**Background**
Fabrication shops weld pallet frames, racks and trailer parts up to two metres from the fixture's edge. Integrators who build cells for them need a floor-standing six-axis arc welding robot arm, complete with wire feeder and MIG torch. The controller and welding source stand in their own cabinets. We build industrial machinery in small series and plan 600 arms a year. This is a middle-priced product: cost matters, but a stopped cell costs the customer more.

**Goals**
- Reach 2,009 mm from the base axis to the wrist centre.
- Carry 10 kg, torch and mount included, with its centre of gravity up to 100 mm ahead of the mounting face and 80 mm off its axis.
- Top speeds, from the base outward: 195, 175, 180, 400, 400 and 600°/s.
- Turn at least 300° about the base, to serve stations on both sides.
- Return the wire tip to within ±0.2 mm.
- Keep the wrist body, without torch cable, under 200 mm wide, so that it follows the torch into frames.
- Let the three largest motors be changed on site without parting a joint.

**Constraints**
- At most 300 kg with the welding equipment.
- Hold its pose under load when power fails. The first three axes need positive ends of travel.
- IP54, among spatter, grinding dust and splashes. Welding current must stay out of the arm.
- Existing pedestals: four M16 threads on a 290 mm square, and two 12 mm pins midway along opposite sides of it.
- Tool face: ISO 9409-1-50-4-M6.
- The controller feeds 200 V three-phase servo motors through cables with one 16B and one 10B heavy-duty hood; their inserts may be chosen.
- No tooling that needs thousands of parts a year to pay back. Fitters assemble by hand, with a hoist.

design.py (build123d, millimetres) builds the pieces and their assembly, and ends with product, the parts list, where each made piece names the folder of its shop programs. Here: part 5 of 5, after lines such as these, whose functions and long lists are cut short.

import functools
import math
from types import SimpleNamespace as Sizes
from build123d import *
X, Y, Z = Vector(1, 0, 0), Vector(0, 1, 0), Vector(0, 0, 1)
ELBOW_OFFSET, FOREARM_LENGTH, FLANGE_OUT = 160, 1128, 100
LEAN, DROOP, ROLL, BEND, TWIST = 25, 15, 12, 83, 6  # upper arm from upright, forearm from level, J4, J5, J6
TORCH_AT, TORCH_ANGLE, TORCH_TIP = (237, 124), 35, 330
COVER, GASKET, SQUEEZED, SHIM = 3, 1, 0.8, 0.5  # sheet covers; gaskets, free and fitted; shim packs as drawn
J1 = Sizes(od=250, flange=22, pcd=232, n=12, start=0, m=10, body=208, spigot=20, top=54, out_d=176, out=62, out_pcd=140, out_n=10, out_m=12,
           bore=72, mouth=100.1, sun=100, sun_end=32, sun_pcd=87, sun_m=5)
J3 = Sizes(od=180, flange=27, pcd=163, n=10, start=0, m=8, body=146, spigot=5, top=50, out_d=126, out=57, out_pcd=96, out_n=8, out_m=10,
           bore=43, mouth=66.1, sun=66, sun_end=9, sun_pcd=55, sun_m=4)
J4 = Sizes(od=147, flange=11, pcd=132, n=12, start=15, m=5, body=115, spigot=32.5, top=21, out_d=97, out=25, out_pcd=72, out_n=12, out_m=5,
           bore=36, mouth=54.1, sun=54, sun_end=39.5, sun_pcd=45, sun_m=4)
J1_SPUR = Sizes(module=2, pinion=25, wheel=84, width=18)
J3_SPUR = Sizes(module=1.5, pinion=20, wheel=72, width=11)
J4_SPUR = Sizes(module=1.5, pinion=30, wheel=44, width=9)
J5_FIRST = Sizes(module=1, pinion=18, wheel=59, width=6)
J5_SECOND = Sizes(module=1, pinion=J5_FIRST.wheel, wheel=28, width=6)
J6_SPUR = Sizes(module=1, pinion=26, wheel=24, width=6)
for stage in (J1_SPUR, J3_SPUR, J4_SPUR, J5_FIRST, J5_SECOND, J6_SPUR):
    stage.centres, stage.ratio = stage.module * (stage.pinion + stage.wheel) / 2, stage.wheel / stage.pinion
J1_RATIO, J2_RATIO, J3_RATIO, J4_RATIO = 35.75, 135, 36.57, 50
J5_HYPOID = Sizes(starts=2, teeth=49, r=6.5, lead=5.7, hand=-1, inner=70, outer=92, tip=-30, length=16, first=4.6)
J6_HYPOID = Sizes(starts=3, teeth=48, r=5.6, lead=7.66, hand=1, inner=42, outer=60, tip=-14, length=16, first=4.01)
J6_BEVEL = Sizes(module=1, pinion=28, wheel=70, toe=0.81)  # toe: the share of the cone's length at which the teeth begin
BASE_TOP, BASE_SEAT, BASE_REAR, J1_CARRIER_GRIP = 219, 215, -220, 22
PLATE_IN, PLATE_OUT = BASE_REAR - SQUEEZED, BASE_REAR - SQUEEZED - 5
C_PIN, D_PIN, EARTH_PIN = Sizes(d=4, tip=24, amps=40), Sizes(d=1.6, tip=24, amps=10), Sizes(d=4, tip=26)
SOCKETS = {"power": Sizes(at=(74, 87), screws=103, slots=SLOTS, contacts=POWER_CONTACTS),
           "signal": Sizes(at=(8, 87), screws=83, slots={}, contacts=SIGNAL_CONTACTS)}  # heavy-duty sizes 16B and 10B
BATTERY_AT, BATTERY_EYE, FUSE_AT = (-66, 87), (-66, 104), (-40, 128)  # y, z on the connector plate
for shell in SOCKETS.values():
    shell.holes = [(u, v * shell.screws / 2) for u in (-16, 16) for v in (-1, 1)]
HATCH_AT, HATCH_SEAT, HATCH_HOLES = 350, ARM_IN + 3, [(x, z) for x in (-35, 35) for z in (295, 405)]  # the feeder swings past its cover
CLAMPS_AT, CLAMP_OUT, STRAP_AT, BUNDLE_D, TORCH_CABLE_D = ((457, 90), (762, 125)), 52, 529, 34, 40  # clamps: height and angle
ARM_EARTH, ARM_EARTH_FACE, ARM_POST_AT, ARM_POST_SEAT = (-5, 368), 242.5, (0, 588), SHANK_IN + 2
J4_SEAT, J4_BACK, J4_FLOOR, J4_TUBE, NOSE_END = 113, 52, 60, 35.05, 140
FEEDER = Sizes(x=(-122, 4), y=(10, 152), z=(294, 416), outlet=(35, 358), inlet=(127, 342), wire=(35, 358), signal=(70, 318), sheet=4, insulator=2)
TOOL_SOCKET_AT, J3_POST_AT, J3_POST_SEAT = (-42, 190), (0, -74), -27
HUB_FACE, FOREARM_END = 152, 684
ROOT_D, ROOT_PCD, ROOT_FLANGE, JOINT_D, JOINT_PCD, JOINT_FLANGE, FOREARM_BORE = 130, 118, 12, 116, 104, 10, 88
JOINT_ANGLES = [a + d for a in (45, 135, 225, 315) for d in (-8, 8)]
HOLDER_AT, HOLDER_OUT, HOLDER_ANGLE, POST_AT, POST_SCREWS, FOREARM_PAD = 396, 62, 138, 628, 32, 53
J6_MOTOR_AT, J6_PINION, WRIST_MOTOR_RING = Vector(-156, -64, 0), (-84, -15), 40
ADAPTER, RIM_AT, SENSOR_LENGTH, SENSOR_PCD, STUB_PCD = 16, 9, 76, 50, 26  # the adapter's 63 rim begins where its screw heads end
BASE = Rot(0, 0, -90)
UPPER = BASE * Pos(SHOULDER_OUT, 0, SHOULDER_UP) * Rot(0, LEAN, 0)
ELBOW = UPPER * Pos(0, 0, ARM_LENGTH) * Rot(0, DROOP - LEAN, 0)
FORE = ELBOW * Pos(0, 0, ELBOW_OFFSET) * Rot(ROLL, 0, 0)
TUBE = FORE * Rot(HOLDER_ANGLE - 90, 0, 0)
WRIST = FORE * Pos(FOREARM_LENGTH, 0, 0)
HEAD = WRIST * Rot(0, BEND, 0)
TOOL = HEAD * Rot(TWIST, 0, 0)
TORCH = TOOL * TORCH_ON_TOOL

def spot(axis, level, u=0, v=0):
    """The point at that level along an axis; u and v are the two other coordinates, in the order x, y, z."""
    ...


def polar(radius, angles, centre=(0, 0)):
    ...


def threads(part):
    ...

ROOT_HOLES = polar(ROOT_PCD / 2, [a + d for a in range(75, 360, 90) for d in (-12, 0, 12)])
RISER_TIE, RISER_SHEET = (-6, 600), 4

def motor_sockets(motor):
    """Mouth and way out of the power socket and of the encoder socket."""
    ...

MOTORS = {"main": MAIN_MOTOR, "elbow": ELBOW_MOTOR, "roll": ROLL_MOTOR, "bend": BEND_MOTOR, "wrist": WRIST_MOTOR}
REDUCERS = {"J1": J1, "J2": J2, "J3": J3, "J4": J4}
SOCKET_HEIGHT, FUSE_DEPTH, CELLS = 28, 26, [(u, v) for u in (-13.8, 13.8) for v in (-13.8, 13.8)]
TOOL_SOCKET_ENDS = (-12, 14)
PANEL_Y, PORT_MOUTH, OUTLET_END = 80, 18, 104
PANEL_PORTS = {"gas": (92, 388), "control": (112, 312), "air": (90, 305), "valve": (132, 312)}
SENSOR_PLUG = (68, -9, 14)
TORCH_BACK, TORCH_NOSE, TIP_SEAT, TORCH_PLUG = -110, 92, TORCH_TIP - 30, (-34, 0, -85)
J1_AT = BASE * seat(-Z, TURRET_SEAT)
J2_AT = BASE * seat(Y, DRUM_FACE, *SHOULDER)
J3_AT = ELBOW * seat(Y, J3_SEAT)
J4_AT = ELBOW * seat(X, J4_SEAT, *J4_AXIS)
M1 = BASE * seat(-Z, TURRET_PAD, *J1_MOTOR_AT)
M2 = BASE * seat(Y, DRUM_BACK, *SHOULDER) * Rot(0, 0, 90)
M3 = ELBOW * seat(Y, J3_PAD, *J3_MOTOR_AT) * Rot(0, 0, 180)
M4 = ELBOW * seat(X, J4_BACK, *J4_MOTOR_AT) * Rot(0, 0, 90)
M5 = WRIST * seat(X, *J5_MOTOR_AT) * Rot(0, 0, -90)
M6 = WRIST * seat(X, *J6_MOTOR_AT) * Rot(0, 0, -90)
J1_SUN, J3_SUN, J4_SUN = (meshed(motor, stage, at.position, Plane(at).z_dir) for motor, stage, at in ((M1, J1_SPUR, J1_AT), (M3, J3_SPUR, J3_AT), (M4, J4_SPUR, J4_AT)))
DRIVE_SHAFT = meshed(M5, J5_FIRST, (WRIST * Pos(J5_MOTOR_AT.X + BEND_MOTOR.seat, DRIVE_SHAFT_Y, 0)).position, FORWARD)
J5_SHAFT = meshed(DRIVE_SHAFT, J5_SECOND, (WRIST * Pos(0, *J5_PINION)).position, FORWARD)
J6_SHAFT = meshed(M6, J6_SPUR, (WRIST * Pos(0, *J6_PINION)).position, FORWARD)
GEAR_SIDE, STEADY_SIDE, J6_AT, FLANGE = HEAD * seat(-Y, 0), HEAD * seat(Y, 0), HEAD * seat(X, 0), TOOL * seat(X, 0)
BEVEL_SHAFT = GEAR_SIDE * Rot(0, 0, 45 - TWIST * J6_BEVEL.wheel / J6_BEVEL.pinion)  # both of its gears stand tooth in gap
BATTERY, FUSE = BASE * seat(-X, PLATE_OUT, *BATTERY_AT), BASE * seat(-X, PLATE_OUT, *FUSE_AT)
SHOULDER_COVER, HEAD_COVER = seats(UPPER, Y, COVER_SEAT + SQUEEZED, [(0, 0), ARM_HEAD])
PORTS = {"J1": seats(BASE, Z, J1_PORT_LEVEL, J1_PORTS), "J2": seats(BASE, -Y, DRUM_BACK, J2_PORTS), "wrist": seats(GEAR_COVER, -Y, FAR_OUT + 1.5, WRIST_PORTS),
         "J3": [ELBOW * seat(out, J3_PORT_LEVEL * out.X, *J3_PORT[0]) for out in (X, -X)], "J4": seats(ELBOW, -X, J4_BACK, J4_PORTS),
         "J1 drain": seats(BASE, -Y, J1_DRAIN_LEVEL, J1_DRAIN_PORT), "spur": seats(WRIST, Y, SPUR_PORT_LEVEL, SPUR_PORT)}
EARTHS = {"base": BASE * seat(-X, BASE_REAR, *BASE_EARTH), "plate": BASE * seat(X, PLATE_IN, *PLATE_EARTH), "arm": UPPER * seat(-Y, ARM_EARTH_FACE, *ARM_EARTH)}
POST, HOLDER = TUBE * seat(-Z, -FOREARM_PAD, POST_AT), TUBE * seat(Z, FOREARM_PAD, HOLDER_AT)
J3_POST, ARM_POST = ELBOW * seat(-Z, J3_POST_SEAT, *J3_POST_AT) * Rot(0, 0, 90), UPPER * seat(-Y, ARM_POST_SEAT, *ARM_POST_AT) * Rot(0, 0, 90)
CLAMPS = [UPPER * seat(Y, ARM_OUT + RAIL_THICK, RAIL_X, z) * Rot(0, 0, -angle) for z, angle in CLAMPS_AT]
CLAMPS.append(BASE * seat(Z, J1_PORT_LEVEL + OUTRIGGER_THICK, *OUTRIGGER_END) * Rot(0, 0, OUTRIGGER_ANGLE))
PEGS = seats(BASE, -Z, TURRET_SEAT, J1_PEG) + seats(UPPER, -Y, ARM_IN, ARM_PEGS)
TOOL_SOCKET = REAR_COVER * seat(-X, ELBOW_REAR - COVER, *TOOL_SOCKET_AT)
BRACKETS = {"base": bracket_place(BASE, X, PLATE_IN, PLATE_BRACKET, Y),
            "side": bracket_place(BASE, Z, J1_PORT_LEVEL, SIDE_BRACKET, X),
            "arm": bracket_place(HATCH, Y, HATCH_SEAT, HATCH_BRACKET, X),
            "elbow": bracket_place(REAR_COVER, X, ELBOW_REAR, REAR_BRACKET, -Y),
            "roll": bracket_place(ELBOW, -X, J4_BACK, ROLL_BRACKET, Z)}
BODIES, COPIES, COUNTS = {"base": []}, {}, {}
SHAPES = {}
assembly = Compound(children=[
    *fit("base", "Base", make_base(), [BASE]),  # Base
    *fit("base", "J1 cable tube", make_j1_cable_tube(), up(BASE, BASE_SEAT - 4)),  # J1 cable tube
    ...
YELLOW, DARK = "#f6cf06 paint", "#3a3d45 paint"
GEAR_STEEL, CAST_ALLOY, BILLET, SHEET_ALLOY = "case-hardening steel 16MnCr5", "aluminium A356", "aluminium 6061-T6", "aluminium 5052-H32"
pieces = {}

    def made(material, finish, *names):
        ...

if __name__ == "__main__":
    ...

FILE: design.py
    def bought(title, *parts):
        """parts: name, material, finish, grams."""
        for name, material, finish, grams in parts:
            pieces[name] = {"bought": title, "material": material, "finish": finish, "grams": grams, "threads": threads(SHAPES[name])}

    def servo(name, title, grams):
        bought(title, (f"{name} stator", "steel", "black paint", 0.6 * grams), (f"{name} rotor", "steel", "bright steel", 0.22 * grams),
               (f"{name} brake", "steel", "black paint", 0.15 * grams), (f"{name} encoder", "PBT-GF30", "#c8201e plastic", 0.025 * grams),
               (f"{name} encoder board", "FR4", "green plastic", 0.005 * grams))

    def reducer(axis, title, output, drive, grams, finish="blackened steel"):
        bought(title, (f"{axis} reducer case", "alloy steel", finish, 0.45 * grams), (f"{axis} reducer {output}", "alloy steel", "blackened steel", 0.51 * grams),
               (f"{axis} reducer {drive}", "alloy steel", "bright steel", 0.04 * grams))

    def bearing(name, title, grams):
        bought(title, (f"{name} outer ring", "bearing steel", "ground steel", 0.6 * grams), (f"{name} inner ring", "bearing steel", "ground steel", 0.4 * grams))

    made("ductile iron", DARK, "Base")
    made("ductile iron", YELLOW, "Turret", "Upper arm")
    made(CAST_ALLOY, YELLOW, "Elbow housing", "J3 gear case", "Elbow nose", "Forearm", "Wrist housing", "Gear cover", "Side cover")
    made(BILLET, YELLOW, "Wrist head", "Tie post", "J3 tie post")
    made(BILLET, "aluminium", "J4 gear case", "Pinion carrier", "Motor bracket", "Adapter disc", "Torch arm", "Torch saddle", "Torch cap")
    made(GEAR_STEEL, "ground steel", "J1 pinion", "J1 wheel", "J3 pinion", "J3 wheel", "J4 pinion", "J4 wheel", "J6 motor gear", "J6 pinion gear", "J5 motor gear", "Drive shaft gear",
         "J5 pinion gear")
    made("steel C45", "bright steel", "J1 cable tube", "J3 cable tube", "J4 cable tube", "Pinion spacer", "Pinion sleeve", "Bevel spacer", "Trunnion",
         "J6 retaining ring", "J5 pinion sleeve", "J6 bearing nut")
    made("steel C45", YELLOW, "J4 hub")
    made("steel C45", "blackened steel", "J6 housing", "J5 sleeve", "Bore liner", "J1 boot collar")
    made("alloy steel 42CrMo4", "ground steel", "Drive shaft")
    made("alloy steel 42CrMo4", "blackened steel", "Tool flange", "Stop pin", "Stop peg")
    for name in ("Tool flange", "J6 bearing nut"):
        pieces[name]["threads"] = threads(SHAPES[name])
    made("acetal (POM)", "white plastic", "J3 tube liner")
    made(SHEET_ALLOY, YELLOW, "Elbow front cover", "Elbow rear cover", "Elbow side cover", "Shoulder cover", "Arm head cover", "Hatch cover")
    made("mild steel S235", DARK, "Connector plate", "Hose rail", "Feeder bracket")
    made("structural steel S355", DARK, "Bundle outrigger")
    made("phenolic laminate", "#2a211c plastic", "Feeder insulator")
    made("mild steel S235", "zinc steel", "Cable bracket", "Riser bracket")
    made("mild steel S235", "blackened steel", "J3 zero pointer")
    made("structural steel S355", "zinc steel", "Long cable bracket")
    made("steel DC01", "zinc steel", "J5 bearing retainer")
    made("rubber NBR", "black rubber", *(name for name in COUNTS if name.endswith("gasket")))
    # Each motor is named by its rated power, its stall torque and its top speed. All come with a lip seal on the shaft.
    servo("Main motor", "AC servo motor 200 V 2.5 kW, 12 N m, 4000 rpm, with 22 N m brake and absolute encoder", 14200)
    servo("Elbow motor", "AC servo motor 200 V 1 kW, 4 N m, 4000 rpm, with 8 N m brake and absolute encoder", 5400)
    servo("Roll motor", "AC servo motor 200 V 400 W, 1.3 N m, 5000 rpm, with 1.3 N m brake and absolute encoder", 1700)
    servo("Bend motor", "AC servo motor 200 V 400 W, 1.3 N m, 5000 rpm, with 1.3 N m brake and absolute encoder, rear plugs", 1600)
    servo("Wrist motor", "AC servo motor 200 V 200 W, 0.65 N m, 5000 rpm, with 1.3 N m brake and absolute encoder", 1250)
    reducer("J1", "hollow cycloidal reducer size 100, 35.75 to 1, 980 N m, with angular contact main bearings", "carrier", "sun", 20500)
    reducer("J2", "cycloidal reducer size 125, 135 to 1, 1225 N m, with angular contact main bearings", "carrier", "input gear", 14700)
    reducer("J3", "hollow cycloidal reducer size 40, 36.57 to 1, 400 N m, with angular contact main bearings", "carrier", "sun", 8500)
    reducer("J4", "strain wave reducer, hollow unit 32, 50 to 1, 76 N m, bore 36, piloted output", "output", "wave generator", 4360, YELLOW)
    bought("lapped hypoid reducer set, 24.5 to 1, left hand", ("J5 ring gear", GEAR_STEEL, "ground steel", 305), ("J5 hypoid pinion", GEAR_STEEL, "ground steel", 142))
    bought("lapped hypoid reducer set, 16 to 1, right hand", ("J6 ring gear", GEAR_STEEL, "ground steel", 125), ("J6 hypoid pinion", GEAR_STEEL, "ground steel", 110))
    bought("lapped bevel reducer set, module 1, 28 and 70 teeth", ("J6 bevel gear", GEAR_STEEL, "ground steel", 255), ("J6 bevel pinion", GEAR_STEEL, "ground steel", 72))
    bearing("J5 bearing", "crossed roller bearing RB5013, 50 x 80 x 13, static 20.9 kN", 270)
    bearing("J6 bearing", "thin section bearing 55 x 72 x 9, angular, 8.8 kN", 83)  # a matched pair, back to back
    bearing("Steady bearing", "BEARING 6805", 22)  # with rubber seals, which close the slim cheek
    # The bevel pinion and each hypoid pinion run in two angular contact bearings, back to back.
    bearing("Bevel head bearing", "angular contact bearing 7002, 15 x 32 x 9, 30 degrees, 6.1 kN, static 3.45 kN", 30)
    bearing("Bevel bearing", "angular contact bearing 7902, 15 x 28 x 7, 25 degrees, 4.55 kN, static 2.5 kN", 16)
    bearing("J5 pinion bearing", "angular contact bearing 7002, 15 x 32 x 9, 30 degrees, 6.1 kN, static 3.45 kN", 30)
    bearing("Pinion bearing", "angular contact bearing 7901, 12 x 24 x 6, 25 degrees, 3.2 kN, static 1.77 kN", 11)
    bearing("Shaft bearing", "BEARING 686", 3)
    # The J5 and J6 seals are moulded to the drawing. Sealant lies on the faces of the J3 and J4 gear cases, the motor bracket and the tie posts,
    # under the J5 sleeve's collar, on both pilots of the J6 retaining ring, and where the gear cover's gasket meets the carrier's O-ring; it is not drawn
    for axis, size, grams in (("J1", "70 x 90 x 10", 55), ("J3", "42 x 55 x 7", 14), ("J4", "35 x 47 x 7", 11), ("J5", "56 x 68 x 5", 11), ("J6", "64 x 72 x 5", 8),
                              ("Liner", "54 x 70 x 8", 24)):
        bought(f"rotary shaft seal {size}, type A, nbr", (f"{axis} lip seal", "rubber NBR", "black rubber", grams))
    bought("rubber-covered sealing cap 37 x 5, nbr", ("Steady bearing cap", "rubber NBR", "black rubber", 7))
    bought("screw plug DIN908 M10x1, steel, hexagon socket 5", ("Grease plug", "mild steel S235", "blackened steel", 7.3))
    pieces["Grease plug"]["threads"] = [{"male": True, "d": 10, "pitch": 1, "from": [0, 0, 0], "to": [0, 0, -8]}]
    bought("urethane buffer sleeve 22 x 30 x 15, 90 Shore A", ("Stop buffer", "polyurethane", "black plastic", 6))
    bought("split rubber grommet 22 for a 60 hole", ("Grommet", "rubber NBR", "black rubber", 32))
    bought("nylon cable bush 56 for a 62 bore", ("J1 grommet", "PA6", "black plastic", 15))
    bought("rubber cable boot 78 to 31, 230 long, with multi-cable sealing insert", ("J1 boot", "rubber CR", "black rubber", 115))
    for name, size, grams in (("Boot cuff clamp", 82, 11), ("Boot neck clamp", 35, 5)):
        bought(f"stepless ear clamp {size}, 7 wide", (name, "stainless steel 304", "stainless steel", grams))
        pieces[name]["flexible"] = True
    bought("flat sealing ring DIN 7603 10 x 14 x 1, copper, for M10", ("Plug ring", "copper", "copper", 0.6))
    bought("insulating shoulder bush for M6, glass epoxy", ("Insulating bush", "FR4", "#2a211c plastic", 0.7))
    bought("M12 panel socket, 4 poles, IP67, thread M16x1.5", ("Tool socket", "brass", "nickel", 22))
    bought("panel nut M16x1.5, 19 across flats", ("Tool socket nut", "brass", "nickel", 3))
    bought("endless O-ring, NBR, 3 mm cord, 195 long", ("Carrier O-ring", "rubber NBR", "black rubber", 1.7))
    bought("shaft end washer 8.4 x 30 x 3", ("J1 pinion washer", "steel", "bright steel", 15))
    bought("shaft end washer 5.3 x 18 x 1.6", ("J3 pinion washer", "steel", "bright steel", 2.9))
    bought("ground shim ring 54 x 62 x 0.5, steel", ("J6 bevel gear shim", "steel", "bright steel", 2.9))
    bought("ground shim ring 13 x 16 x 0.5, steel", ("Pinion shim", "steel", "bright steel", 0.3))
    bought("heavy washer DIN 7349 for M4, 4.3 x 12 x 1.6", ("End washer", "steel", "bright steel", 1.2))
    for name, size, grams in (("J5 pinion", "16 x 22 x 0.5", 0.7), ("Bevel", "15 x 21 x 0.5", 0.7),
                              ("J6 ring gear", "12 x 18 x 0.5", 0.6), ("J5 ring gear", "50 x 62 x 1", 8.3)):
        bought(f"shim ring {size}, steel, DIN 988", (f"{name} shim", "steel", "bright steel", grams))
    bought("panel fuse holder M12x1 with fuse 5 x 20, 0.5 A", ("Fuse holder", "PBT-GF30", "black plastic", 7))
    pieces["Fuse holder"]["threads"] = [{"male": True, "d": 12, "pitch": 1, "from": [0, 0, 0], "to": [0, 0, -8]}]
    bought("snap-in hole plug 25, nylon", ("Sight plug", "PA6", "white plastic", 3))
    bought("heavy-duty panel socket 16B, modular frame with two earth contacts, two CD modules (3 x 40 A and 4 x 10 A, 830 V) and two DD modules (12 x 10 A, 250 V)",
           ("Base power socket", "aluminium A380", "grey paint", 280))
    bought("heavy-duty panel socket 10B, 42 contacts, 250 V", ("Base socket", "aluminium A380", "grey paint", 160))
    bought("battery case for four C cells, with lid and contacts", ("Battery box", "ABS", "black plastic", 85), ("Battery lid", "ABS", "black plastic", 18))
    bought("alkaline C cell 1.5 V, encoder backup", ("Backup cell", "steel", "#b0782c paint", 68))
    bought("four-roll feeder unit with 42 V gear motor, encoder and gas valve", ("Wire feeder case", "aluminium", "#1e1f24 paint", 1900),
           ("Wire feeder panel", "aluminium", "#2c5c9c paint", 200), ("Wire feeder drive", "steel", "bright steel", 2700), ("Wire feeder outlet", "brass", "brass", 300))
    bought("hose holder 40, two-part ring", ("Torch cable holder", "PA6", "black plastic", 290))
    bought("hose holder 34, two-part ring", ("Bundle clamp", "PA6", "#2a3550 plastic", 95))
    bought("bolted band clamp 18 wide", ("Rail strap", "stainless steel 304", "#46587a paint", 70))
    pieces["Rail strap"]["flexible"] = True
    bought("torch collision sensor 24 V, ISO 9409-1-50-4-M6", ("Collision sensor", "aluminium", "aluminium", 720), ("Collision sensor box", "PA6", "black plastic", 60))
    bought("robot MIG torch 350 A, gas cooled", ("Torch body", "PA6-GF30", "black plastic", 640), ("Torch nut", "brass", "chrome", 95),
           ("Torch neck", "brass", "chrome", 290), ("Torch contact tip", "copper", "copper", 12), ("Torch gas nozzle", "copper", "chrome", 60))
    bought("diamond locating pin 4 x 12, hardened", ("Diamond pin", "steel", "ground steel", 1))
    bought("parallel key DIN6885 B 4x4x10", ("Bevel key", "steel C45", "bright steel", 1.2))
    bought("parallel key DIN6885 A 3x3x6", ("J5 pinion key", "steel C45", "bright steel", 0.4))
    bought("parallel key DIN6885 A 2x2x6", ("Pinion key", "steel C45", "bright steel", 0.2))
    pieces.update({f"{axis} O-ring": {"bought": f"ORING {unit.body + 2}x2"} for axis, unit in REDUCERS.items()})
    pieces.update({f"{size.title()} motor O-ring": {"bought": f"ORING {MOTORS[size].pilot + 2}x2"} for size in ("main", "elbow", "roll")})
    pieces.update({f"{name} O-ring": {"bought": f"ORING {bore}x2"}
                   for name, bore in (("J1 carrier", J1.bore + 3), ("J3 carrier", J3.bore + 3), ("J4 output", J4.bore + 3),
                                      ("J1 drain", 8), ("Wrist motor", WRIST_MOTOR_RING))})
    pieces.update({"Thin nut with thread lock M10x1": {"bought": "ISO4035 M10x1"}, "Lock nut M5": {"bought": "ISO7040 M5"},
                   "Washer M5": {"bought": "ISO7089 M5"}, "Washer M6": {"bought": "ISO7089 M6"}})
    for start, standard in (("Screw", "ISO4762"), ("Button", "ISO7380"), ("Dowel", "ISO2338")):
        pieces.update({name: {"bought": f"{standard} {name.split()[-1]}", "finish": "blackened steel"} for name in COUNTS if name.startswith(start)})

    # ---- Order of assembly
    def point(frame, *at):
        return (frame * Pos(*at)).position

    def way(frame, direction):
        return point(frame, *direction) - frame.position

    def put(names, frame=None, side=None, travel=80):
        copies = [copy for name in names.split(", ") for copy in COPIES.get(name, [name])]
        return {"put": copies, **({"from": way(frame, side), "travel": travel} if frame else {})}

    def bolted(name, frame, side, travel=80):
        return [put(name, frame, side, travel), put(name.lstrip("@") + " screws", frame, side)]

    def group(name, *steps):
        return {"group": name, "steps": list(steps)}

    def rings(name, number=1):
        return f"{name} bearing outer ring-{number}, {name} bearing inner ring-{number}"

    def motor_steps(axis, name, number, gear, place, travel=150, seat_ring=None):
        """At the bench the gear is warmed and drawn on by the thread in the shaft's end, which spares the motor's bearings; then the motor goes in along its axis."""
        unit = put(", ".join(f"{name} motor {part}-{number}" for part in ("stator", "rotor", "brake", "encoder", "encoder board")))
        on_motor, in_seat = ([], [put(seat_ring, place, -Z)]) if seat_ring else ([put(f"{name} motor O-ring-{number}", place, Z)], [])
        shaft = [put(role, place, Z, 130) for role in (f"{axis} shaft", f"{axis} shaft screws") if role in COPIES]
        return [*in_seat, group(f"{axis} motor", unit, *on_motor, put(gear, place, Z), *shaft), *bolted(f"@{axis} motor", place, -Z, travel)]

    def pegged(number):
        return [group(f"peg {number}", put(f"Stop peg-{number}"), put(f"Stop buffer-{number}", PEGS[number - 1], -Z)), put(f"@peg {number}", PEGS[number - 1], Z)]

    def from_the_side(role, frame, out, lift, pattern):
        """Flange screws that are brought in radially before they enter their holes."""
        return [{"put": [copy], "path": [way(frame, out * lift), way(frame, spot(out, 0, u, v) * 1.6)]} for copy, (u, v) in zip(COPIES[role], pattern)]

    def bracket_steps(name):
        role, place = f"{name} bracket", BRACKETS[name]
        if f"{role} nuts" in COPIES:
            return [put(role, place, Z), put(f"{role} screws", place, -Z), put(f"{role} nuts", place, Z)]
        return bolted(role, place, Z)

    def covered(name, frame, side):
        return [put(name.lstrip("@") + " gasket", frame, side), *bolted(name, frame, side)]

    def plugged(name):
        return [put(copy, place, Z) for place, *copies in zip(PORTS[name], COPIES[f"{name} plug rings"], COPIES[f"{name} plugs"]) for copy in copies]

    def pinion_steps(axis, name, place, gears):
        """The front bearing is pressed in, then the sleeve and the rear one; the nut or screw at the tail clamps the whole stack against the pinion's shim."""
        return [put(rings(name, 1), WRIST, X), put(f"{name} shim", WRIST, X), put(f"{axis} hypoid pinion", WRIST, X, 110), put(f"{name} sleeve", WRIST, -X, 100),
                put(rings(name, 2), WRIST, -X), *(put(part, WRIST, -X) for part in gears[:-1]), put(f"{name} key", place, X, 8), put(gears[-1], WRIST, -X),
                *(put(role, WRIST, -X) for role in (f"{axis} tail", f"{axis} tail screws") if role in COPIES)]

    order = [
        # J1 is built upside down, so that both of its bolt circles are driven straight from above and the O-rings lie in their grooves.
        group("pedestal", put("Turret"), put("J1 boot collar", BASE, -Z), put("J1 lip seal", BASE, -Z), *pegged(1),
              group("J1 reducer", put("J1 reducer carrier, J1 reducer case, J1 reducer sun"), *bolted("J1 wheel", BASE, Z), put("J1 O-ring", BASE, Z)),
              put("@J1 reducer", BASE, -Z), put("J1 case screws", BASE, -Z), put("J1 carrier O-ring, J1 drain O-ring", BASE, -Z), put("J1 cable tube", BASE, -Z, 150),
              group("foot", put("Base"), *bolted("J1 pin", BASE, Z), *bolted("base earth", BASE, -X), *plugged("J1 drain")),
              put("@foot", BASE, -Z, 100), put("J1 carrier screws", BASE, -Z, 250)),
        put("@pedestal"), {"put": COPIES["J1 grommet"], "path": [Z * 33, way(BASE, -X * 250)]},
        {"put": COPIES["J1 boot"], "path": [Z * 15, way(BASE, -X * 250)]}, {"put": COPIES["Boot cuff clamp"], "in_place": "opened"},
        *plugged("J1"), *plugged("J2"), *bolted("Riser bracket", BASE, -Y), *bracket_steps("side"),
        *bolted("Bundle outrigger", BASE, Z),
        *motor_steps("J1", "Main", 1, "J1 pinion", M1),
        group("J2 reducer", put("J2 reducer case, J2 reducer carrier"), put("J2 O-ring", BASE, -Y)),
        put("@J2 reducer", BASE, Y), put("J2 case screws", BASE, Y), *bolted("J2 pins", BASE, Y), *motor_steps("J2", "Main", 2, "J2 reducer input gear", M2),
        group("arm", put("Upper arm"), *pegged(2), *pegged(3), *bolted("arm post", ARM_POST, Z)),
        put("@arm", UPPER, Y), put("J2 carrier screws", UPPER, Y, 120),
        group("elbow", put("Elbow housing"), *bolted("J3 tie post", J3_POST, Z),
              group("J3 drive", put("J3 gear case"), put("J3 lip seal", ELBOW, -Y), *plugged("J3"), *bolted("J3 zero pointer", ELBOW, Z),
                    group("J3 reducer", put("J3 reducer case, J3 reducer carrier, J3 reducer sun"), put("J3 O-ring", ELBOW, -Y), *bolted("J3 wheel", ELBOW, -Y)),
                    put("@J3 reducer", ELBOW, Y), put("J3 short screws", ELBOW, Y), put("J3 carrier O-ring", ELBOW, Y), put("J3 cable tube", ELBOW, Y, 110),
                    put("J3 tube liner", ELBOW, Y, 120)),
              put("J3 dowels", ELBOW, Y), put("@J3 drive", ELBOW, Y), put("J3 long screws", ELBOW, Y), put("nose dowels", ELBOW, X),
              group("Elbow nose", put("Elbow nose"),
                    group("J4 reducer", put("J4 reducer case, J4 reducer output, J4 reducer wave generator"), put("J4 O-ring", ELBOW, -X), *bolted("J4 wheel", ELBOW, -X)),
                    put("@J4 reducer", ELBOW, X), put("J4 case screws", ELBOW, X),
                    group("J4 gear case", put("J4 gear case"), put("J4 lip seal", ELBOW, -X), *plugged("J4"), *bracket_steps("roll"),
                          *motor_steps("J4", "Roll", 1, "J4 pinion", M4)),
                    *bolted("@J4 gear case", ELBOW, -X)),
              *bolted("@Elbow nose", ELBOW, X, 190)),
        put("@elbow", ELBOW, -Y, 110), put("J3 carrier screws", UPPER, Y, 120), *motor_steps("J3", "Elbow", 1, "J3 pinion", M3, 250), put("J4 output O-ring", FORE, X),
        group("J4 hub", put("J4 hub"), put("J4 cable tube", FORE, -X)), *bolted("@J4 hub", FORE, X, 110), put("root dowel", FORE, X), put("Forearm", FORE, X),
        *from_the_side("Forearm screws", TUBE, X, 120, ROOT_HOLES), put("joint dowel", FORE, X), *bolted("Tie post", POST, Z),
        group("Wrist housing", put("Wrist housing"), put(rings("Steady"), WRIST, Y),
              group("head", put("Wrist head"),
                    group("J6 housing", put("J6 housing"), put("J6 lip seal", HEAD, X), put(rings("J6", 1), HEAD, -X), put(rings("J6", 2), HEAD, -X),
                          put("Tool flange", HEAD, X), put("J6 bearing nut", HEAD, -X), put("J6 retaining ring", HEAD, -X), put("J6 bevel gear shim", HEAD, -X),
                          put("J6 bevel gear", HEAD, -X), put("Bore liner", HEAD, -X)),
                    *bolted("@J6 housing", HEAD, X, 140), put("Liner lip seal", HEAD, -X)),
              put("@head", WRIST, X, 130), *bolted("Trunnion", WRIST, Y), put("Steady bearing cap", WRIST, Y),
              group("sleeve", put("J5 sleeve"), put("sleeve dowels", WRIST, Y), put(rings("Bevel head"), WRIST, Y), put("Bevel shim", WRIST, Y), put("J6 bevel pinion", WRIST, Y),
                    put("Bevel spacer", WRIST, -Y), put(rings("Bevel"), WRIST, -Y), put("J6 ring gear shim", WRIST, -Y), put("Bevel key", BEVEL_SHAFT, X)),
              put("@sleeve", WRIST, -Y), put("J5 lip seal", WRIST, -Y), put(rings("J5"), WRIST, -Y), *bolted("J5 bearing retainer", WRIST, -Y),
              put("J5 ring gear shim", WRIST, -Y), *bolted("J5 ring gear", WRIST, -Y), *bolted("J6 ring gear", WRIST, -Y), put("carrier dowels", WRIST, -Y)),
        put("@Wrist housing", WRIST, X), *from_the_side("Wrist housing screws", WRIST, X, 22, polar(JOINT_PCD / 2, JOINT_ANGLES)),
        group("Pinion carrier", put("Pinion carrier"), put("Carrier O-ring", WRIST, X), *pinion_steps("J5", "J5 pinion", J5_SHAFT, ["J5 pinion gear"]),
              *pinion_steps("J6", "Pinion", J6_SHAFT, ["Pinion spacer", "J6 pinion gear"]),
              group("drive shaft", put("Drive shaft"), put("Drive shaft gear", WRIST, X), put(rings("Shaft", 1), WRIST, X), put(rings("Shaft", 2), WRIST, -X)),
              put("@drive shaft", WRIST, -X), put("frame dowels", WRIST, -X), put("Motor bracket", WRIST, -X), put("Motor bracket screws", WRIST, -X), *plugged("spur"),
              *motor_steps("J5", "Bend", 1, "J5 motor gear", M5, seat_ring="Wrist motor O-ring-1"),
              *motor_steps("J6", "Wrist", 1, "J6 motor gear", M6, seat_ring="Wrist motor O-ring-2")),
        *bolted("@Pinion carrier", WRIST, -Y, 130),
        {"put": COPIES["Boot neck clamp"], "in_place": "opened"},
        group("Connector plate", put("Connector plate"), *bolted("Base socket", BASE, -X), put("Fuse holder", BASE, -X),
              *bolted("Battery box", BASE, -X), *bolted("plate earth", BASE, X), *bracket_steps("base")),
        *covered("@Connector plate", BASE, -X), put("Backup cell", BASE, -X), *bolted("Battery lid", BASE, -X),
        # The shoulder cover and its gasket are threaded onto the harness as it is laid, and only closed here
        *covered("Shoulder cover", UPPER, Y), put("Grommet", UPPER, Y),
        *bolted("arm earth", UPPER, -Y, 110), group("Hatch cover", put("Hatch cover"), *bracket_steps("arm")), *covered("@Hatch cover", UPPER, -Y),
        group("Elbow rear cover", put("Elbow rear cover"), *bracket_steps("elbow"), put("Tool socket", ELBOW, -X), put("Tool socket nut", ELBOW, X)),
        *covered("@Elbow rear cover", ELBOW, -X), *covered("Elbow side cover", ELBOW, -Y),
        *covered("Arm head cover", UPPER, Y), *covered("Elbow front cover", ELBOW, X), put("Sight plug", ELBOW, X),
        *covered("Gear cover", WRIST, -Y), *plugged("wrist"), put("tell-tale screws", WRIST, -Y), *covered("Side cover", WRIST, Y),
        *bolted("Hose rail", UPPER, Y), {"put": COPIES["Rail strap"], "in_place": "opened"}, *bolted("Torch cable holder", HOLDER, Z),
        *(put(copies, at, Z) for k, at in enumerate(CLAMPS) for copies in (f"Bundle clamp-{k + 1}", ", ".join(COPIES["Bundle clamp screws"][2 * k:2 * k + 2]))),
        *bolted("Feeder bracket", ELBOW, Z), put("Feeder insulator", ELBOW, Z), put("Wire feeder case, Wire feeder panel, Wire feeder drive, Wire feeder outlet", ELBOW, Z),
        put("Insulating bush", ELBOW, -Z, 20), {"put": COPIES["feeder screws"], "path": [way(ELBOW, -Z * 20), way(ELBOW, Y * 250)]},
        put("flange dowel", TOOL, X), *bolted("Adapter disc", TOOL, X), put("sensor dowel", TOOL, X), put("Collision sensor, Collision sensor box", TOOL, X),
        put("Collision sensor screws", TOOL, X), group("Torch arm", put("Torch arm"), put("stub dowels", TOOL, -X), put("saddle dowels", TORCH, X)),
        *bolted("@Torch arm", TOOL, X), *bolted("Torch saddle", TORCH, X),
        put("Torch body, Torch nut, Torch neck, Torch contact tip, Torch gas nozzle", TORCH, X), *bolted("Torch cap", TORCH, X),
    ]

    # ---- Joins that no screw makes
    pressed = [("J1 pinion", "Main motor rotor-1"), ("J2 reducer input gear", "Main motor rotor-2"), ("J3 pinion", "Elbow motor rotor-1"), ("J4 pinion", "Roll motor rotor-1"),
               ("J5 motor gear", "Bend motor rotor-1"), ("J6 motor gear", "Wrist motor rotor-1"),
               ("Drive shaft gear", "Drive shaft-1"), ("J4 cable tube, root dowel", "J4 hub-1"), ("joint dowel", "Forearm-1"), ("Bore liner", "J6 bevel gear-1"),
               ("Liner lip seal", "Wrist head-1"), ("J1 boot collar", "Turret-1"), ("J1 boot", "J1 boot collar-1"),
               ("J1 grommet", "J1 cable tube-1"), ("J1 lip seal", "Turret-1"), ("J3 lip seal", "J3 gear case-1"), ("J4 lip seal", "J4 gear case-1"), ("J6 lip seal", "J6 housing-1"),
               ("J5 lip seal, Steady bearing outer ring, Steady bearing cap, carrier dowels", "Wrist housing-1"), ("nose dowels, J3 dowels", "Elbow housing-1"),
               ("J5 pinion bearing outer ring, Pinion bearing outer ring, Shaft bearing outer ring-1, frame dowels", "Pinion carrier-1"), ("Shaft bearing outer ring-2", "Motor bracket-1"),
               ("Bevel head bearing outer ring, Bevel bearing outer ring, sleeve dowels", "J5 sleeve-1"), ("J6 bevel gear, flange dowel", "Tool flange-1"),
               ("sensor dowel", "Adapter disc-1"), ("stub dowels, saddle dowels", "Torch arm-1"),
               ("Stop peg-1", "Turret-1"), ("Stop peg-2, Stop peg-3", "Upper arm-1"), *((f"Stop buffer-{k}", f"Stop peg-{k}") for k in (1, 2, 3))]
    joins = [[copy, host, "press"] for names, host in pressed for copy in put(names)["put"]]
    joins += [["Sight plug-1", "Elbow front cover-1", "snap"], ["Rail strap-1", "Upper arm-1", "clamp"], ["Torch body-1", "Torch cap-1", "clamp"],
              ["Boot cuff clamp-1", "J1 boot-1", "clamp"], ["Boot neck clamp-1", "J1 boot-1", "clamp"]]

    # ---- Axes and gear trains
    def hinge(name, on, moves, frame, axis, limits=None, posed=0):
        return {"name": name, "type": "hinge", "on": on, "moves": moves, "at": frame.position, "axis": way(frame, axis),
                **({"range": [limit - posed for limit in limits]} if limits else {})}

    def geared(follows, drive, ratio, follower, driver, unit=False):
        return {"follows": follows, "drive": drive, "ratio": ratio, "between": [follower, driver], **({"unit": True} if unit else {})}

    def driven(joint, motor, number, rated, peak, speed, **more):
        return {"joint": joint, "by": [f"{motor} motor stator-{number}", f"{motor} motor rotor-{number}"], "rated": rated, "peak": peak, "speed": speed, "brake": True, **more}

    # These are the bare arm's ranges; with the adapter on, J5 meets the wrist housing at about 144 degrees each way. With the torch cable round the wrist, the controller allows only part of J4 to J6; J3 counts from the upper arm
    joints = [hinge("J1", "base", "turret", J1_AT, -Z, (-170, 170)), hinge("J2", "turret", "upper arm", J2_AT, Z, (-100, 160), LEAN),
              hinge("J3", "upper arm", "elbow", J3_AT, -Z, (-80, 190), LEAN - DROOP), hinge("J4", "elbow", "forearm", J4_AT, Z, (-200, 200), ROLL),
              hinge("J5", "forearm", "head", WRIST, Y, (-180, 180), BEND), hinge("J6", "head", "tool", HEAD, X, (-450, 450), TWIST),
              *(hinge(name, on, name, place, Z) for name, on, place in (
                  ("J1 sun", "turret", J1_SUN), ("J1 rotor", "turret", M1), ("J2 rotor", "turret", M2), ("J3 sun", "elbow", J3_SUN), ("J3 rotor", "elbow", M3),
                  ("J4 input", "elbow", J4_SUN), ("J4 rotor", "elbow", M4), ("J5 pinion", "forearm", J5_SHAFT), ("J5 drive shaft", "forearm", DRIVE_SHAFT),
                  ("J5 rotor", "forearm", M5), ("J6 ring", "head", GEAR_SIDE), ("J6 pinion", "forearm", J6_SHAFT), ("J6 rotor", "forearm", M6)))]
    # Turning J5 also rolls the J6 ring gear past its pinion, which the J6 motor makes up for; the couples leave that out
    couples = [geared("J1 sun", "J1", J1_RATIO, "J1 reducer sun-1", "J1 reducer carrier-1", True), geared("J1 rotor", "J1 sun", -J1_SPUR.ratio, "J1 pinion-1", "J1 wheel-1"),
               geared("J2 rotor", "J2", J2_RATIO, "J2 reducer input gear-1", "J2 reducer carrier-1", True),
               geared("J3 sun", "J3", J3_RATIO, "J3 reducer sun-1", "J3 reducer carrier-1", True), geared("J3 rotor", "J3 sun", -J3_SPUR.ratio, "J3 pinion-1", "J3 wheel-1"),
               geared("J4 input", "J4", -J4_RATIO, "J4 reducer wave generator-1", "J4 reducer output-1", True),
               geared("J4 rotor", "J4 input", -J4_SPUR.ratio, "J4 pinion-1", "J4 wheel-1"),
               geared("J5 pinion", "J5", J5_HYPOID.teeth / J5_HYPOID.starts, "J5 hypoid pinion-1", "J5 ring gear-1", True),
               geared("J5 drive shaft", "J5 pinion", -J5_SECOND.ratio, "Drive shaft gear-1", "J5 pinion gear-1"),
               geared("J5 rotor", "J5 drive shaft", -J5_FIRST.ratio, "J5 motor gear-1", "Drive shaft gear-1"),
               geared("J6 ring", "J6", -J6_BEVEL.wheel / J6_BEVEL.pinion, "J6 bevel pinion-1", "J6 bevel gear-1", True),
               geared("J6 pinion", "J6 ring", -J6_HYPOID.teeth / J6_HYPOID.starts, "J6 hypoid pinion-1", "J6 ring gear-1", True),
               geared("J6 rotor", "J6 pinion", -J6_SPUR.ratio, "J6 motor gear-1", "J6 pinion gear-1")]

    # ---- Wiring. The controller and the welding source stand in cabinets of their own.
    # Rails, all from the controller through the base sockets:
    #   motors     six servo amplifier channels, 200 V three-phase; J1 and J2 14.3 A at stall (34 A peak), J3 4.8 A (14), J4 and J5 2.5 A (8), J6 1.4 A (4)
    #   brakes     24 V from the amplifier's brake outputs, 0.9 A on J1 and J2, 0.6 A on J3, 0.3 A on the others; springs close them without current
    #   encoders   5 V, 0.3 A each, and one serial pair each to the servo card, where the screens are earthed; 6 V from the four cells keeps their counts
    #   earth      a core to each motor, a wire each to the connector plate and the upper arm; the site's own conductor goes on the base's M6 screw
    #   sensor     24 V, 20 mA from the controller's hand-broken input, by the tool socket on the elbow, the feeder and the torch cable, through the sensor's closed contact
    # In the power socket J1 has module A and J2 module B: phases on the 40 A contacts 1 to 3, earth and brake on the 10 A contacts 4 to 6. A7 and B7 take the sensor's pair.
    # J3 and J4 share module C, and J5 and J6 module D, on 10 A contacts. The earth wires of plate and upper arm have one of the frame's terminals each.
    # The stop buttons and that input open the contactors ahead of the amplifiers, which also drops the brakes.
    # The arm's cables are of the grade for 360 degrees a metre each way at 11 mm across, and are tied with each axis at mid travel.
    # J3 twists them by 340 degrees a metre between its two posts, or 450 if half of the bend takes none; the thickest there is 7.6 across, and bears 520.
    # The welding source drives the feeder (42 V, 5 A) and gives 350 A and the gas, through the supply bundle.
    def end(on, by, frame, at, out, **more):
        return {"on": on, "by": by, "at": point(frame, *at), "out": way(frame, out), **{k: way(frame, v) if isinstance(v, Vector) else v for k, v in more.items()}}

    def tied(name, frame, at, along):
        return {"tie": put(name)["put"][0], "at": point(frame, *at), "along": way(frame, along)}

    def led(frame, *points):
        return [point(frame, *at) for at in points]

    # Axis, motor, its copy and place, power cable and its diameter, motor and brake current.
    SERVOS = [("J1", "main", 1, M1, "6x2.5", 11, 14.3, 0.9), ("J2", "main", 2, M2, "6x2.5", 11, 14.3, 0.9), ("J3", "elbow", 1, M3, "6x0.75", 7.6, 4.8, 0.6),
              ("J4", "roll", 1, M4, "6x0.5", 6.7, 2.5, 0.3), ("J5", "bend", 1, M5, "6x0.75", 7.6, 2.5, 0.3), ("J6", "wrist", 1, M6, "6x0.5", 6.7, 1.4, 0.3)]
    PLUGS = {"main": ("M23 6", "M12 8"), "elbow": ("M12 power 6", "Micro-Fit 2x4"), **dict.fromkeys(("roll", "bend", "wrist"), ("Mini-Fit 2x3", "Micro-Fit 2x4"))}
    # Each motor's module in the power socket, and how many of its contacts come before that motor's six.
    MOTOR_CONTACTS = {"J1": ("A", 0), "J2": ("B", 0), "J3": ("C", 0), "J4": ("C", 6), "J5": ("D", 0), "J6": ("D", 6)}
    # The power socket's amps are those of the J1 and J2 phase contacts; its 10 A contacts carry 4.8 A at most.
    ends = {name: end(copy, "solder", BASE, (PLATE_OUT + 10, *shell.at), X, keyed="shell size", amps=amps,
                      pins={k: point(BASE, PLATE_OUT + 10, shell.at[0] + y, shell.at[1] + z) for k, (y, z, _) in shell.contacts.items()})
            for (name, shell), copy, amps in zip(SOCKETS.items(), COPIES["Base socket"], (C_PIN.amps, D_PIN.amps))}
    ends["tool"] = end("Tool socket-1", "solder", TOOL_SOCKET, (0, 0, TOOL_SOCKET_ENDS[0]), -Z, pitch=4)
    ends["cells"] = end("Battery box-1", "solder", BASE, (PLATE_OUT + 8, *BATTERY_EYE), X, pitch=5)
    ends["fuse"] = end("Fuse holder-1", "solder", FUSE, (0, 0, -FUSE_DEPTH), -Z, pitch=5)
    ends["minus"], ends["plus"] = ({"by": "splice", "at": point(BASE, *at), "along": way(BASE, along)} for at, along in (((BASE_REAR + 48, -64, 104), X), ((BASE_REAR + 65, -38, 119), X - Z)))
    ends["plate earth"] = end("Connector plate-1", "ring M5", EARTHS["plate"], (0, 0, 0), X, row=Z)
    ends["arm earth"] = end("Upper arm-1", "ring M5", EARTHS["arm"], (0, 0, 0), Y, row=Z)
    cables = []
    for k, (axis, size, number, place, kind, d, amps, brake) in enumerate(SERVOS):
        hosts = ("encoder" if MOTORS[size].plugs == "rear" else "stator", "encoder")
        for use, plug, host, mouth in zip(("power", "encoder"), PLUGS[size], hosts, motor_sockets(MOTORS[size])):
            ends[f"{axis} {use}"] = end(f"{size.title()} motor {host}-{number}", plug, place, *mouth, row=X, keyed="axis label and lead length")
        power = [("U", "red", amps), ("V", "white", amps), ("W", "black", amps), ("PE", "green-yellow", 0), ("brake+", "yellow 0.5 mm2", brake), ("brake-", "blue 0.5 mm2", brake)]
        signal = [("+5V", "red 0.25 mm2", 0.3), ("0V", "black 0.25 mm2", 0.3), (f"{axis} data+", "blue", 0.02), (f"{axis} data-", "white", 0.02),
                  ("+6V", "orange", 0.001), ("0VB", "grey", 0.001), ("screen", "green", 0)]  # the last is the screen's drain wire
        slot, before = MOTOR_CONTACTS[axis]
        cables += [{"kind": f"{kind} torsion robot cable", "d": d, "from": "power", "to": f"{axis} power",
                    "cores": [[net if net == "PE" else f"{axis} {net}", f"{slot}{before + pin}", str(pin), colour, load] for pin, (net, colour, load) in enumerate(power, 1)]},
                   {"kind": "6x0.14 screened twisted-pair robot cable", "d": 5, "from": "signal", "to": f"{axis} encoder",
                    "cores": [[net, str(6 * k + pin if pin < 7 else 37 + k), str(pin), colour, load] for pin, (net, colour, load) in enumerate(signal, 1)]}]
    cables.append({"kind": "2x0.25 torsion robot cable", "d": 4.2, "from": "power", "to": "tool",
                   "cores": [["sensor 24V", "A7", "1", "brown", 0.02], ["hand broken", "B7", "2", "white", 0.02]]})
    for name, exit_way in (("J1 power", way(BASE, Z)), ("J1 encoder", way(BASE, Z)), ("J3 power", way(ELBOW, -Y))):
        ends[name]["exit"] = exit_way

    arm_harness = {
        "name": "Arm", "after": COPIES["Tie post screws"][-1], "ends": ends, "cables": cables,
        "wires": [["cells+", "cells.1", "fuse.1", "AWG24 red", 0.006], ["+6V", "fuse.2", "plus.1", "AWG24 orange", 0.006], ["0VB", "cells.2", "minus.1", "AWG24 grey", 0.006],
                  *(["+6V", "plus.1", f"signal.{6 * k + 5}", "AWG26 orange", 0.001] for k in range(6)),
                  *(["0VB", "minus.1", f"signal.{6 * k + 6}", "AWG26 grey", 0.001] for k in range(6)),
                  ["PE", "power.PE1", "plate earth.1", "2.5 mm2 green-yellow"], ["PE", "power.PE2", "arm earth.1", "1.5 mm2 flex green-yellow"]],
        "holds": {"base": tied("base bracket", BASE, (BASE_REAR + 108, -9, 72), X), "riser": tied("Riser bracket", BASE, (RISER_TIE[0], 2, RISER_TIE[1]), Z),
                  "shoulder": {"by": "Grommet-1", "at": point(SHOULDER_COVER, 0, 0, COVER / 2), "along": way(UPPER, Y), "after": "Grommet-1"},
                  "side": tied("side bracket", BASE, (1, 104, 380), Y), "arm": tied("arm bracket", UPPER, (11, HATCH_SEAT + 38, 336), Z),
                  "elbow": tied("elbow bracket", ELBOW, (-67, -37, 66), Z), "roll": tied("roll bracket", ELBOW, (13, 3, 152), X),
                  "arm post": tied("arm post", UPPER, (ARM_POST_AT[0], 222, ARM_POST_AT[1]), Z),
                  "J3 post": tied("J3 tie post", ELBOW, (*J3_POST_AT, 0), Y), "post": tied("Tie post", TUBE, (POST_AT, 0, -1), X)},
        "runs": [["power", 180, "base"], ["signal", 155, "base"], ["cells", 45, "minus", 120, "base"], ["fuse", 50, "plus", 85, "base"],
                 ["plate earth", 165, "base"], ["arm", 85, "arm earth"],
                 {"via": ["base", 630, *led(BASE, (-22, 0, 105), (0, 0, 200), (0, 0, 340), (-7, 1, 480)), "riser"], "cover": "braid"},
                 ["riser", 310, "J1 power"], ["riser", 205, "J1 encoder"], ["riser", 290, "J2 power"], ["riser", 325, "J2 encoder"],
                 {"via": ["riser", 560, *led(BASE, (-8, 15, 675), (-10, 70, 705), (-12, 115, 640), (-10, 70, 490), (0, 60, 400)), "side"], "cover": "braid"},
                 {"via": ["side", 580, *led(BASE, (10, 200, 370), (30, 320, 385), (95, 375, 460), (145, 330, 520)), "shoulder"], "cover": "braid"},
                 {"via": ["shoulder", 365, *led(UPPER, (0, 205, 40), (10, 207, 160)), "arm"], "cover": "braid"},
                 {"via": ["arm", 256, "arm post", 397, *led(UPPER, (0, 221, 637), (0, 209, 682), (0, 177, 715), (0, 130, 724)), *led(ELBOW, (0, 20, 1)), "J3 post"], "cover": "braid"},
                 {"via": ["J3 post", 185, *led(ELBOW, (-12, -102, 0), (-40, -109, 2), (-66, -88, 4), (-68, -55, 15)), "elbow"], "cover": "braid"},
                 ["elbow", 135, "J3 power"], ["elbow", 165, "J3 encoder"], ["elbow", 195, "J4 power"], ["elbow", 180, "J4 encoder"], ["elbow", 150, "tool"],
                 ["elbow", 165, *led(ELBOW, (-62, -20, 130), (-30, 0, 153)), "roll"],
                 ["roll", 665, *led(FORE, (60, 0, 0), (160, 0, 0), (400, 0, 0)), "post"],
                 ["post", 240, "J5 power"], ["post", 245, "J5 encoder"], ["post", 280, "J6 power"], ["post", 280, "J6 encoder"]]}

    def lead(name, first, last, via, kind, d):
        """A harness of one ready-made cable or hose."""
        return {"name": name, "ends": {"from": first, "to": last}, "cables": [{"from": "from", "to": "to", "kind": kind, "d": d}], "runs": [["from", *via, "to"]]}

    def clamped(number):
        return {"by": f"Bundle clamp-{number}", "at": point(CLAMPS[number - 1], 0, 0, CLAMP_OUT), "along": way(CLAMPS[number - 1], X)}

    def port(name, by):
        return end("Wire feeder panel-1", by, ELBOW, (PORT_MOUTH, *PANEL_PORTS[name]), X)

    def under_outlet(x, by):
        return end("Wire feeder case-1", by, ELBOW, (x, FEEDER.outlet[0], FEEDER.outlet[1] - 29), X - Z)

    def open_end(body, frame, at, out):
        return {"by": "open", "body": body, "at": point(frame, *at), "out": way(frame, out)}

    harnesses = [
        arm_harness,
        # The loops are cut for the whole travel of J3 and J2. Behind the turret the bundle drops to the floor, where its loose length takes up J1 on its way to the welding source.
        {"name": "Supply bundle", "holds": {"low": clamped(1), "high": clamped(2), "turret": clamped(3)},
         "ends": {"from": end("Wire feeder case-1", "mould", ELBOW, (FEEDER.x[0] - 14, *FEEDER.inlet), Vector(-1, 0, 0.4)),
                  "to": open_end("turret", BASE, (-390, 400, 70), Z)},
         "cables": [{"from": "from", "to": "to", "kind": kind, "d": d}
                    for kind, d in (("1x70 torsion robot welding cable", 15), ("torsion robot cable for the feeder", 15), ("PU gas hose", 12), ("PU air hose", 12))],
         "runs": [{"via": ["from", 1200, *led(ELBOW, (-405, 135, 335), (-550, 185, 310), (-525, 235, 215), (-350, 255, 110), (-130, 290, 60)), "high", 320, "low",
                           1080, *led(UPPER, (-25, 315, 260)), *led(BASE, (150, 440, 600), (20, 470, 440)), "turret", 465, "to"],
                   "cover": "blue sleeve"}]},
        lead("Gas hose", port("gas", "fitting"), port("valve", "fitting"), [430, *led(ELBOW, (122, 72, 308), (170, 85, 245), (150, 150, 225), (70, 160, 270))], "PU gas hose", 8),
        # The blow-out hose hangs unconnected.
        lead("Air hose", port("air", "fitting"), open_end("elbow", ELBOW, (160, 85, 30), Z), [365, *led(ELBOW, (125, 120, 230), (155, 125, 132))], "PU air hose", 8),
        lead("Torch signal lead", under_outlet(56, "mould"), port("control", "mould"), [350, *led(ELBOW, (132, 39, 262), (180, 90, 231), (140, 133, 235))], "4x0.5 cable", 8),
        {"name": "Valve leads", "wires": [["valve+", "from.1", "to.1", "2.5 mm2 flex red", 0.3], ["valve-", "from.2", "to.2", "2.5 mm2 flex white", 0.3]],
         "ends": {"from": end("Wire feeder panel-1", "lead", ELBOW, (FEEDER.x[1] + 20, 129, 333), X - Y, pitch=5),
                  "to": end("Wire feeder panel-1", "lead", ELBOW, (FEEDER.x[1] + 3, 122, 299), X - Z, pitch=5)},
         "runs": [["from", 230, *led(ELBOW, (70, 105, 285), (65, 114, 245), (35, 121, 245)), "to"]]},
        lead("Hand-broken lead", end("Wire feeder case-1", "mould", ELBOW, (FEEDER.x[0] - 10, *FEEDER.signal), -X),
             end("Tool socket-1", "M12 4", TOOL_SOCKET, (0, 0, TOOL_SOCKET_ENDS[1]), Z), [225], "2x0.25 cable", 4.2),
        lead("Sensor lead", end("Collision sensor box-1", "mould", FLANGE * Pos(0, 0, FLANGE_OUT + ADAPTER), SENSOR_PLUG, X),
             end("Torch body-1", "mould", TORCH, TORCH_PLUG, -X), [90], "2x0.25 robot cable", 6)]

    # The welding wire is pushed through Bowden liners: a bare one from the drum, and one inside the coaxial cable that comes with the torch.
    # That cable also carries the welding current, the gas and the sensor's pair, but both are only drawn, not laid as harnesses
    def through(body, frame, *points):
        return [[body, point(frame, *at)] for at in points]

    def conduit(d, stations, fixed):
        """A smooth line through stations; fixed gives its direction at some of them."""
        places = [at for _, at in stations]
        ways = [(places[min(k + 1, len(places) - 1)] - places[max(k - 1, 0)]).normalized() for k in range(len(places))]
        for k, direction in fixed.items():
            ways[k] = direction
        return {"d": d, "finish": "black rubber", "through": [[*station, along] for station, along in zip(stations, ways)]}

    conduits = [
        # It passes under the wrist and comes back to the torch in one open loop; no bend is tighter than three diameters.
        conduit(TORCH_CABLE_D - 1, [*through("elbow", ELBOW, (OUTLET_END, *FEEDER.outlet), (198, 12, 334)), *through("forearm", ELBOW, (302, -77, 242)),
                                    *through("forearm", HOLDER, (0, 0, HOLDER_OUT)),
                                    *through("forearm", WRIST, (-610, -101, 57), (-503, -131, -10), (-408, -154, -112), (-297, -154, -222), (-143, -123, -289)),
                                    *through("head", WRIST, (23, -46, -292), (172, 60, -257), (312, 159, -216)),
                                    *through("tool", WRIST, (327, 263, -126), (225, 319, -53), (92, 274, -50)),
                                    *through("tool", TORCH, (0, 0, TORCH_BACK))], {0: way(ELBOW, X), 3: way(HOLDER, X), -1: way(TORCH, Z)}),
        conduit(10, [*through("elbow", ELBOW, (FEEDER.x[0] - 16, *FEEDER.wire), (-378, -31, 288)),
                     *through("upper arm", ELBOW, (-481, 22, 98), (-414, 58, -173), (-305, 25, -353), (-223, -52, -442), (-178, -139, -477), (-195, -187, -449),
                              (-265, -161, -409), (-327, -72, -404), (-364, 8, -453)),
                     *through("turret", BASE, (-90, 70, 726), (-260, 120, 480), (-330, 130, 60))], {0: way(ELBOW, -X)})]

    product = {
        "name": "Six-axis arc welding robot arm",
        "yearly": 600,
        "pieces": pieces, "bodies": BODIES, "joins": joins, "joints": joints, "couples": couples, "order": order, "harnesses": harnesses, "cables": conduits,
        "drives": [driven("J1", "Main", 1, 980, 2450, 195), driven("J2", "Main", 2, 1225, 3060, 175), driven("J3", "Elbow", 1, 400, 1000, 180),
                   driven("J4", "Roll", 1, 60, 170, 400), driven("J5", "Bend", 1, 30, 85, 400), driven("J6", "Wrist", 1, 16, 41, 600, **{"with": "J5"})],
        "tools": [{"on": "Tool flange-1", "at": point(FLANGE, 0, 0, FLANGE_OUT), "payload_kg": 10}],
        "tolerances": {"together": [["Elbow housing", "Elbow nose"], ["Pinion carrier", "Motor bracket"], ["Wrist housing", "Pinion carrier"],
                                    ["Elbow housing", "J3 gear case"], ["Wrist head", "J5 sleeve"], ["Torch arm", "Torch saddle"]],
                       "J4 cable tube": {"datums": [[16.3, 0, HUB_FACE]], "features": [{"at": [J4_TUBE / 2, 0, HUB_FACE - 6], "size": "js7"}]},
                       "J4 hub": {"datums": [[25, 0, J4_SEAT + J4.out]], "features": [{"at": [17.5, 0, HUB_FACE - 6], "size": "JS7"}]}},
        "stands": False, "mounted": ["Base-1"],
        "show": [{"move": {"J1": -12, "J2": 3, "J3": 4, "J6": -12}, "seconds": 1.5, "steady": True},
                 {"move": {"J2": -35, "J3": -10, "J4": -12, "J5": -25}, "seconds": 0.8},
                 {"move": {"J1": 100, "J4": 35, "J5": -15, "J6": 60}, "seconds": 1.2},
                 {"move": {"J2": 0, "J3": 0, "J4": 10, "J5": -5}, "seconds": 0.7},
                 {"move": {"J2": 14, "J3": 19, "J5": 0}, "seconds": 1.3, "steady": True},
                 {"move": {"J1": -75, "J2": -25, "J3": -5, "J4": -35, "J5": -20, "J6": -40}, "seconds": 1.5},
                 {"move": {"J1": 0, "J2": 0, "J3": 0, "J4": 0, "J5": 0, "J6": 0}, "seconds": 1}],
        "spec": {"grams": 250000 + 12000, "watts": 1000, "ip": 54,
                 "flows": [{"of": "shielding gas", "bar": 0.5, "in": point(TORCH, 0, 0, TORCH_BACK + 12), "out": point(TORCH, 6, 0, TORCH_TIP - 8), "bore": 2}]},
    }
